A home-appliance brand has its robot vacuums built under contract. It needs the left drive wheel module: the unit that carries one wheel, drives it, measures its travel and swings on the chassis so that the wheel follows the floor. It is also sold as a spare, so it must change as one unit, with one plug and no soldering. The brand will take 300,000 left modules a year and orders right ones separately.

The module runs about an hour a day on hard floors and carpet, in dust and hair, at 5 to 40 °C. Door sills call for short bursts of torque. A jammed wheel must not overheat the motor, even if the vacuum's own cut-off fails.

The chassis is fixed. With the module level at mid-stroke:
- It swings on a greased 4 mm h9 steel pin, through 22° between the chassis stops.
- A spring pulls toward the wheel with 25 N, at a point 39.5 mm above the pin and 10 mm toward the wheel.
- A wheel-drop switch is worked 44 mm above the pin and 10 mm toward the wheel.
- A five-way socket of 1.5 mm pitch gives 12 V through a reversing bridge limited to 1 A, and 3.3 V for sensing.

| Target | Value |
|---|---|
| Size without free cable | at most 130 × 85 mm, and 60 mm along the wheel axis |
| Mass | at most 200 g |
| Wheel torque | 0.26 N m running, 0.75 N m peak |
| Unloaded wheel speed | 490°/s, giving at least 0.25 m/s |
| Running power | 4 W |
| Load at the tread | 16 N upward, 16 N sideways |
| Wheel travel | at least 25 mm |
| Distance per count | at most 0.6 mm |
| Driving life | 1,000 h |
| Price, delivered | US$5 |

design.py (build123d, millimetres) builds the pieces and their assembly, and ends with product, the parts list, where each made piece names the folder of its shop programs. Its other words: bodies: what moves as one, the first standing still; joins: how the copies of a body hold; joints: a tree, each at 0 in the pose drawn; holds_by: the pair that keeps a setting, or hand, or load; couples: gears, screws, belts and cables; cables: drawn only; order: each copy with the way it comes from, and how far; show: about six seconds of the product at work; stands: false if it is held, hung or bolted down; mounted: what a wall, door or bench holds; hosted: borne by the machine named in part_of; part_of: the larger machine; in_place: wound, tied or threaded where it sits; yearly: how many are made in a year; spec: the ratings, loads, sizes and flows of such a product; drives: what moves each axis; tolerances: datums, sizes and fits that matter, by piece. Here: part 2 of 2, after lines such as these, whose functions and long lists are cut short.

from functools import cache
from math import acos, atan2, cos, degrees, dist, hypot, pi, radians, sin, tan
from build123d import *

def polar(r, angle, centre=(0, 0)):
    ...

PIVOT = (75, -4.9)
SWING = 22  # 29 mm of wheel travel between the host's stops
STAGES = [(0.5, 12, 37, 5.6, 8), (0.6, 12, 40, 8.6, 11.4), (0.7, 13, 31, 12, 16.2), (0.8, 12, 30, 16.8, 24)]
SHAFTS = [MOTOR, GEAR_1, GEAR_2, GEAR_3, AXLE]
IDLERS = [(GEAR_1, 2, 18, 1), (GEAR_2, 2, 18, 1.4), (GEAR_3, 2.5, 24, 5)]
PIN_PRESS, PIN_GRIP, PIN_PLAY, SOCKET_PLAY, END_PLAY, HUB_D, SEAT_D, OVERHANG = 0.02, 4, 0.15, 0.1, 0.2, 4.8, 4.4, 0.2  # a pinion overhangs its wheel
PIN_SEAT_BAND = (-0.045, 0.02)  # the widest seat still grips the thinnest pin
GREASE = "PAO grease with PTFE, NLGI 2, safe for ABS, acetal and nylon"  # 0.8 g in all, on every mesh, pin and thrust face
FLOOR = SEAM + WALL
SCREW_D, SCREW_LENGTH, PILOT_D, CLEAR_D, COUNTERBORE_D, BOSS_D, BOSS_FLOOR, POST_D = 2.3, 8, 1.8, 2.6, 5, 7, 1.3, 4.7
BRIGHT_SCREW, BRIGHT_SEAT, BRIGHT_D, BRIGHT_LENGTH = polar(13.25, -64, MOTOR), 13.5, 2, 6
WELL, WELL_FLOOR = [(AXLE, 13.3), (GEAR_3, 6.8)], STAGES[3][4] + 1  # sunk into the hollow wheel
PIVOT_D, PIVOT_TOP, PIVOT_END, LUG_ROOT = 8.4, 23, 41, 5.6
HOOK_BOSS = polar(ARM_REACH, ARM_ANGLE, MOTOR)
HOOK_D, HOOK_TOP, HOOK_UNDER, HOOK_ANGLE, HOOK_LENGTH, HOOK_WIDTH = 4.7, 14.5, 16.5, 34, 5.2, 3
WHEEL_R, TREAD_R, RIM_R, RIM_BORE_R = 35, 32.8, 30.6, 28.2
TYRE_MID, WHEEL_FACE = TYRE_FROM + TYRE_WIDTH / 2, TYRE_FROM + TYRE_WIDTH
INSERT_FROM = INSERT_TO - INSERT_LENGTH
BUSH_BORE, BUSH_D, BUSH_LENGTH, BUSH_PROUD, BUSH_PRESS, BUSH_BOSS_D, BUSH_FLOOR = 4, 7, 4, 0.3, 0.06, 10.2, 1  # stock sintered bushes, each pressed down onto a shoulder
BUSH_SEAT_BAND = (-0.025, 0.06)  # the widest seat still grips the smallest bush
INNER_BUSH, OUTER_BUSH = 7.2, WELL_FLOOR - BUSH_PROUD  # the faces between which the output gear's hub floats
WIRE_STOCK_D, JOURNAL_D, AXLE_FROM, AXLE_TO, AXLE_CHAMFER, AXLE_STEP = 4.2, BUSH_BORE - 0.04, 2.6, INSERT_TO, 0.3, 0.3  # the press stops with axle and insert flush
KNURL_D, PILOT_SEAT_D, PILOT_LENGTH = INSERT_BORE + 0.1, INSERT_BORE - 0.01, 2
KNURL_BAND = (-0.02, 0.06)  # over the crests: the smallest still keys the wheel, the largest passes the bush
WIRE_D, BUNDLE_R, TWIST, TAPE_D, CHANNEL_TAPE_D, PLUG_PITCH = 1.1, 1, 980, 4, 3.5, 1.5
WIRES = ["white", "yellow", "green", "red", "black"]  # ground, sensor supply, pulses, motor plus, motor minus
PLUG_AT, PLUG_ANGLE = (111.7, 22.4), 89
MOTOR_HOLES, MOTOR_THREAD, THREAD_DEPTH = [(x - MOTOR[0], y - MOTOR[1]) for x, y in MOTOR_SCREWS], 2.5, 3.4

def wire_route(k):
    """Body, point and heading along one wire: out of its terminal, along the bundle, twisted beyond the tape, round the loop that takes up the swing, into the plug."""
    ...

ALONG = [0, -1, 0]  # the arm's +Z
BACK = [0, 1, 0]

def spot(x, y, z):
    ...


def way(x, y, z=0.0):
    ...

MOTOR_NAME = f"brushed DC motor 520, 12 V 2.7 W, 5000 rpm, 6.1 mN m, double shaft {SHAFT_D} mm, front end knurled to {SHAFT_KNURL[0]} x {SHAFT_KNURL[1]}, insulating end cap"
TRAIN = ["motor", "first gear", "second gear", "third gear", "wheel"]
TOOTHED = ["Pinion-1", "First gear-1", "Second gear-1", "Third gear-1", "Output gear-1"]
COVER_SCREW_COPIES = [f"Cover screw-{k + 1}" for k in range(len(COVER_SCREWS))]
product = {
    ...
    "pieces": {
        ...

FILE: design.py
        "Axle": {"folder": "axle", "material": "stainless steel 420", "finish": "stainless steel"},
        "Pinion": {"folder": "pinion", "material": "brass C360", "finish": "brass"},
        # nylon and acetal take turns, both unfilled, so that each mesh is an unlike pair
        "First gear": {"folder": "first_gear", "material": "PA6", "finish": "#e8dfc4 plastic"},
        "Second gear": {"folder": "second_gear", "material": "acetal (POM)", "finish": "white plastic"},
        "Third gear": {"folder": "third_gear", "material": "PA6", "finish": "#e8dfc4 plastic"},
        "Output gear": {"folder": "output_gear", "material": "acetal (POM)", "finish": "white plastic"},
        "Encoder board": {"folder": "encoder_board", "material": "FR4", "finish": "#15171b plastic"},
        "Motor": {"bought": MOTOR_NAME, "finish": "blackened steel", "material": "steel", "grams": 48,
                  "threads": [{"male": False, "d": MOTOR_THREAD, "pitch": 0.45, "from": [x, y, FLOOR], "to": [x, y, FLOOR + THREAD_DEPTH]} for x, y in MOTOR_HOLES]},
        "Motor rotor": {"bought": MOTOR_NAME, "finish": "steel", "material": "steel", "grams": 22},
        "Magnet disc": {"bought": "encoder magnet 17.5 x 2.2, bonded ferrite, 14 poles, bore for a 2 mm shaft", "finish": "#2b292d plastic", "material": "ferrite", "grams": 2},
        "Header": {"bought": "board-in header, 5 ways, 2.54 mm, 3 A, sealed", "finish": "white plastic", "material": "PA6", "grams": 0.4},
        "Plug": {"bought": "crimp plug, 5 ways, 1.5 mm pitch, 2 A on AWG 26", "finish": "white plastic", "material": "PA6", "grams": 0.2},
        "Tape": {"bought": "cloth harness tape 19 mm", "finish": "black fabric", "material": "fabric", "grams": 0.1},
        "Short tape": {"bought": "cloth harness tape 9 mm", "finish": "black fabric", "material": "fabric", "grams": 0.05},
        "Cover screw": {"bought": f"TAPPING {SCREW_D}x{SCREW_LENGTH}", "finish": "blackened steel"},
        "Bright screw": {"bought": f"TAPPING {BRIGHT_D}x{BRIGHT_LENGTH}", "finish": "zinc steel"},
        "Motor screw": {"bought": "ISO7045 M2.5x4", "finish": "zinc steel"},  # bought with a locking patch on the thread
        "Gear pin": {"bought": "hardened and ground dowel pin 2 m6 x 18, to ISO 8734", "finish": "steel", "material": "steel", "grams": 0.44},
        "Long gear pin": {"bought": "hardened and ground dowel pin 2.5 m6 x 24, to ISO 8734", "finish": "steel", "material": "steel", "grams": 0.92},
        "Bush": {"bought": f"self-lubricating sintered bronze bush {BUSH_BORE} x {BUSH_D} x {BUSH_LENGTH}, impregnated with PAO oil, bore sized to G7, outside r7", "finish": "bronze", "material": "sintered bronze", "grams": 0.7},
    },
    "tolerances": {
        "Axle": {"features": [{"at": [KNURL_D / 2, 0, (INSERT_FROM + AXLE_TO - PILOT_LENGTH) / 2], "size": list(KNURL_BAND)}]},
        "Housing": {"features": [{"at": [(BUSH_D - BUSH_PRESS) / 2, 0, OUTER_BUSH + BUSH_LENGTH / 2], "size": list(BUSH_SEAT_BAND)},
                                 *[{"at": [x + (d - PIN_PRESS) / 2, y, tip + length - PIN_GRIP / 2], "size": list(PIN_SEAT_BAND)} for (x, y), d, length, tip in IDLERS]]},
        "Cover": {"features": [{"at": [(BUSH_D - BUSH_PRESS) / 2, 0, INNER_BUSH - BUSH_LENGTH / 2], "size": list(BUSH_SEAT_BAND)}]},
    },
    "bodies": {
        "host": ["Plug-1"],
        "arm": ["Housing-1", "Cover-1", *COVER_SCREW_COPIES, "Bright screw-1", "Motor-1", "Motor screw-1", "Motor screw-2", "Gear pin-1", "Gear pin-2", "Long gear pin-1",
                "Bush-1", "Bush-2", "Encoder board-1", "Header-1", "Tape-1", "Short tape-1"],
        "rotor": ["Motor rotor-1", "Pinion-1", "Magnet disc-1"],
        "first gear": ["First gear-1"],
        "second gear": ["Second gear-1"],
        "third gear": ["Third gear-1"],
        "wheel": ["Axle-1", "Output gear-1", "Hub insert-1", "Wheel-1", "Tyre-1"],
    },
    "joins": [
        # pins are also trapped between seat and socket, and bushes between their shoulders and the output gear's hub
        ["Gear pin-1", "Housing-1", "press"], ["Gear pin-2", "Housing-1", "press"], ["Long gear pin-1", "Housing-1", "press"],
        ["Bush-1", "Housing-1", "press"], ["Bush-2", "Cover-1", "press"],
        ["Pinion-1", "Motor rotor-1", "press"], ["Magnet disc-1", "Motor rotor-1", "press"],
        ["Encoder board-1", "Motor-1", "solder"], ["Header-1", "Encoder board-1", "solder"],
        ["Wheel-1", "Hub insert-1", "overmould"], ["Tyre-1", "Wheel-1", "overmould"], ["Hub insert-1", "Axle-1", "press"],
        ["Output gear-1", "Axle-1", "overmould"],
    ],
    "joints": [
        {"name": "suspension", "type": "hinge", "on": "host", "moves": "arm", "at": spot(*PIVOT, (PIVOT_TOP + PIVOT_END) / 2), "axis": ALONG, "range": [-SWING / 2, SWING / 2], "hosted": True, "holds_by": "load"},
        *[{"name": name, "type": "hinge", "on": "arm", "moves": "rotor" if name == "motor" else name, "at": spot(*centre, level), "axis": ALONG}
          for name, centre, level in zip(TRAIN, SHAFTS, (FLOOR, *(stage[4] for stage in STAGES[:3]), WELL_FLOOR))],
    ],
    "couples": [{"follows": TRAIN[k], "drive": TRAIN[k + 1], "ratio": -STAGES[k][2] / STAGES[k][1], "between": TOOTHED[k:k + 2]} for k in (3, 2, 1, 0)],
    # 6.1 mN m through 61.3 to 1 at 70%; the peak is what the host's 1 A limit lets through; 5000 rpm unloaded
    "drives": [{"joint": "wheel", "by": ["Motor-1", "Motor rotor-1"], "rated": 0.26, "peak": 0.75, "speed": 490, "brake": False}],
    # Motor rail: the host's 14.4 V battery through its PWM H-bridge, 12 V, 0.33 A running, limited to 1 A; red and black wires (AWG 26), plug (2 A), header (3 A), fuse, motor tags.
    # A jammed wheel: the host cuts the bridge after 0.5 s without pulses. Behind that, the board's resettable fuse holds 0.5 A and trips at 1 A, both a quarter less on the warm motor:
    # it passes 1 A for the second or two that a door sill takes, and opens long before the winding, which warms 0.6 K a second, is hot.
    # Sensor rail: the host's 3.3 V, 5 mA; yellow (plus) and white (ground) wires to the Hall latch, whose pulses go back to the host's counter on the green wire.
    # There is no brake or stop button: the host cuts the bridge.
    "cables": [{"d": WIRE_D, "finish": f"{colour} plastic", "through": [[body, spot(*p), way(*w)] for body, p, w in wire_route(k)]} for k, colour in enumerate(WIRES)],
    "order": [
        {"put": ["Housing-1"]},
        {"put": ["Gear pin-1", "Gear pin-2", "Long gear pin-1", "Bush-1"], "from": BACK, "travel": 35},
        {"group": "motor", "steps": [
            {"put": ["Motor-1", "Motor rotor-1"]},
            {"put": ["Pinion-1"], "from": BACK, "travel": 10},
            {"group": "board", "steps": [{"put": ["Encoder board-1"]}, {"put": ["Header-1"], "from": ALONG, "travel": 6}]},
            {"put": ["@board"], "from": ALONG, "travel": 14},
            {"put": ["Magnet disc-1"], "from": ALONG, "travel": 8},
        ]},
        {"put": ["@motor"], "from": ALONG, "travel": 45},
        {"put": ["Motor screw-1", "Motor screw-2"], "from": BACK, "travel": 25},
        # the output gear is moulded round the axle, not slid on
        {"group": "axle", "steps": [{"put": ["Axle-1"]}, {"put": ["Output gear-1"], "from": BACK, "travel": 25}]},
        # grease is metered onto each gear's teeth and both ends of its hub, and onto its pin, as it goes in
        {"put": ["@axle"], "from": BACK, "travel": 40, "grease": f"0.3 g {GREASE}"},
        {"put": ["Third gear-1"], "from": BACK, "travel": 28, "grease": f"0.2 g {GREASE}"},
        {"put": ["Second gear-1"], "from": BACK, "travel": 22, "grease": f"0.2 g {GREASE}"},
        {"put": ["First gear-1"], "from": BACK, "travel": 18, "grease": f"0.1 g {GREASE}"},
        {"group": "cover", "steps": [{"put": ["Cover-1"]}, {"put": ["Bush-2"], "from": ALONG, "travel": 18}]},
        {"put": ["@cover"], "from": BACK, "travel": 25},
        {"put": [*COVER_SCREW_COPIES, "Bright screw-1"], "from": BACK, "travel": 25},
        # the wheel is moulded round the insert and the tyre round the wheel; neither is slid on
        {"group": "wheel", "steps": [{"put": ["Hub insert-1"]}, {"put": ["Wheel-1"], "from": BACK, "travel": 20}, {"put": ["Tyre-1"], "from": ALONG, "travel": 20}]},
        {"put": ["@wheel"], "from": ALONG, "travel": 25},
        # plug and tapes come on the finished harness, which is laid in its channel before the cover goes on
        {"put": ["Plug-1"], "from": way(*polar(1, PLUG_ANGLE)), "travel": 10},
        {"put": ["Tape-1", "Short tape-1"], "in_place": "wound"},
    ],
    "show": [
        {"move": {"wheel": 360}, "seconds": 1.5, "steady": True},
        {"move": {"wheel": 720, "suspension": SWING / 2}, "seconds": 1.5, "steady": True},
        {"move": {"wheel": 1080, "suspension": -SWING / 2}, "seconds": 1.5, "steady": True},
        {"move": {"wheel": 720, "suspension": 0}, "seconds": 1.5},
    ],
    "spec": {"grams": 175, "volts": 12, "watts": 4,
             "loads": [{"on": "Tyre-1", "newtons": 16, "way": way(0, 1), "at": spot(0, -WHEEL_R, TYRE_MID)},  # its share of the vacuum's weight
                       {"on": "Tyre-1", "newtons": 16, "way": ALONG, "at": spot(0, -WHEEL_R, TYRE_MID)},  # skidding sideways
                       {"on": "Housing-1", "newtons": 25, "way": way(-1, 0), "at": spot(*HOOK_BOSS, HOOK_UNDER)},  # the suspension spring
                       {"joint": "wheel", "newton_metres": 0.75}]},  # jammed, at the current limit
}
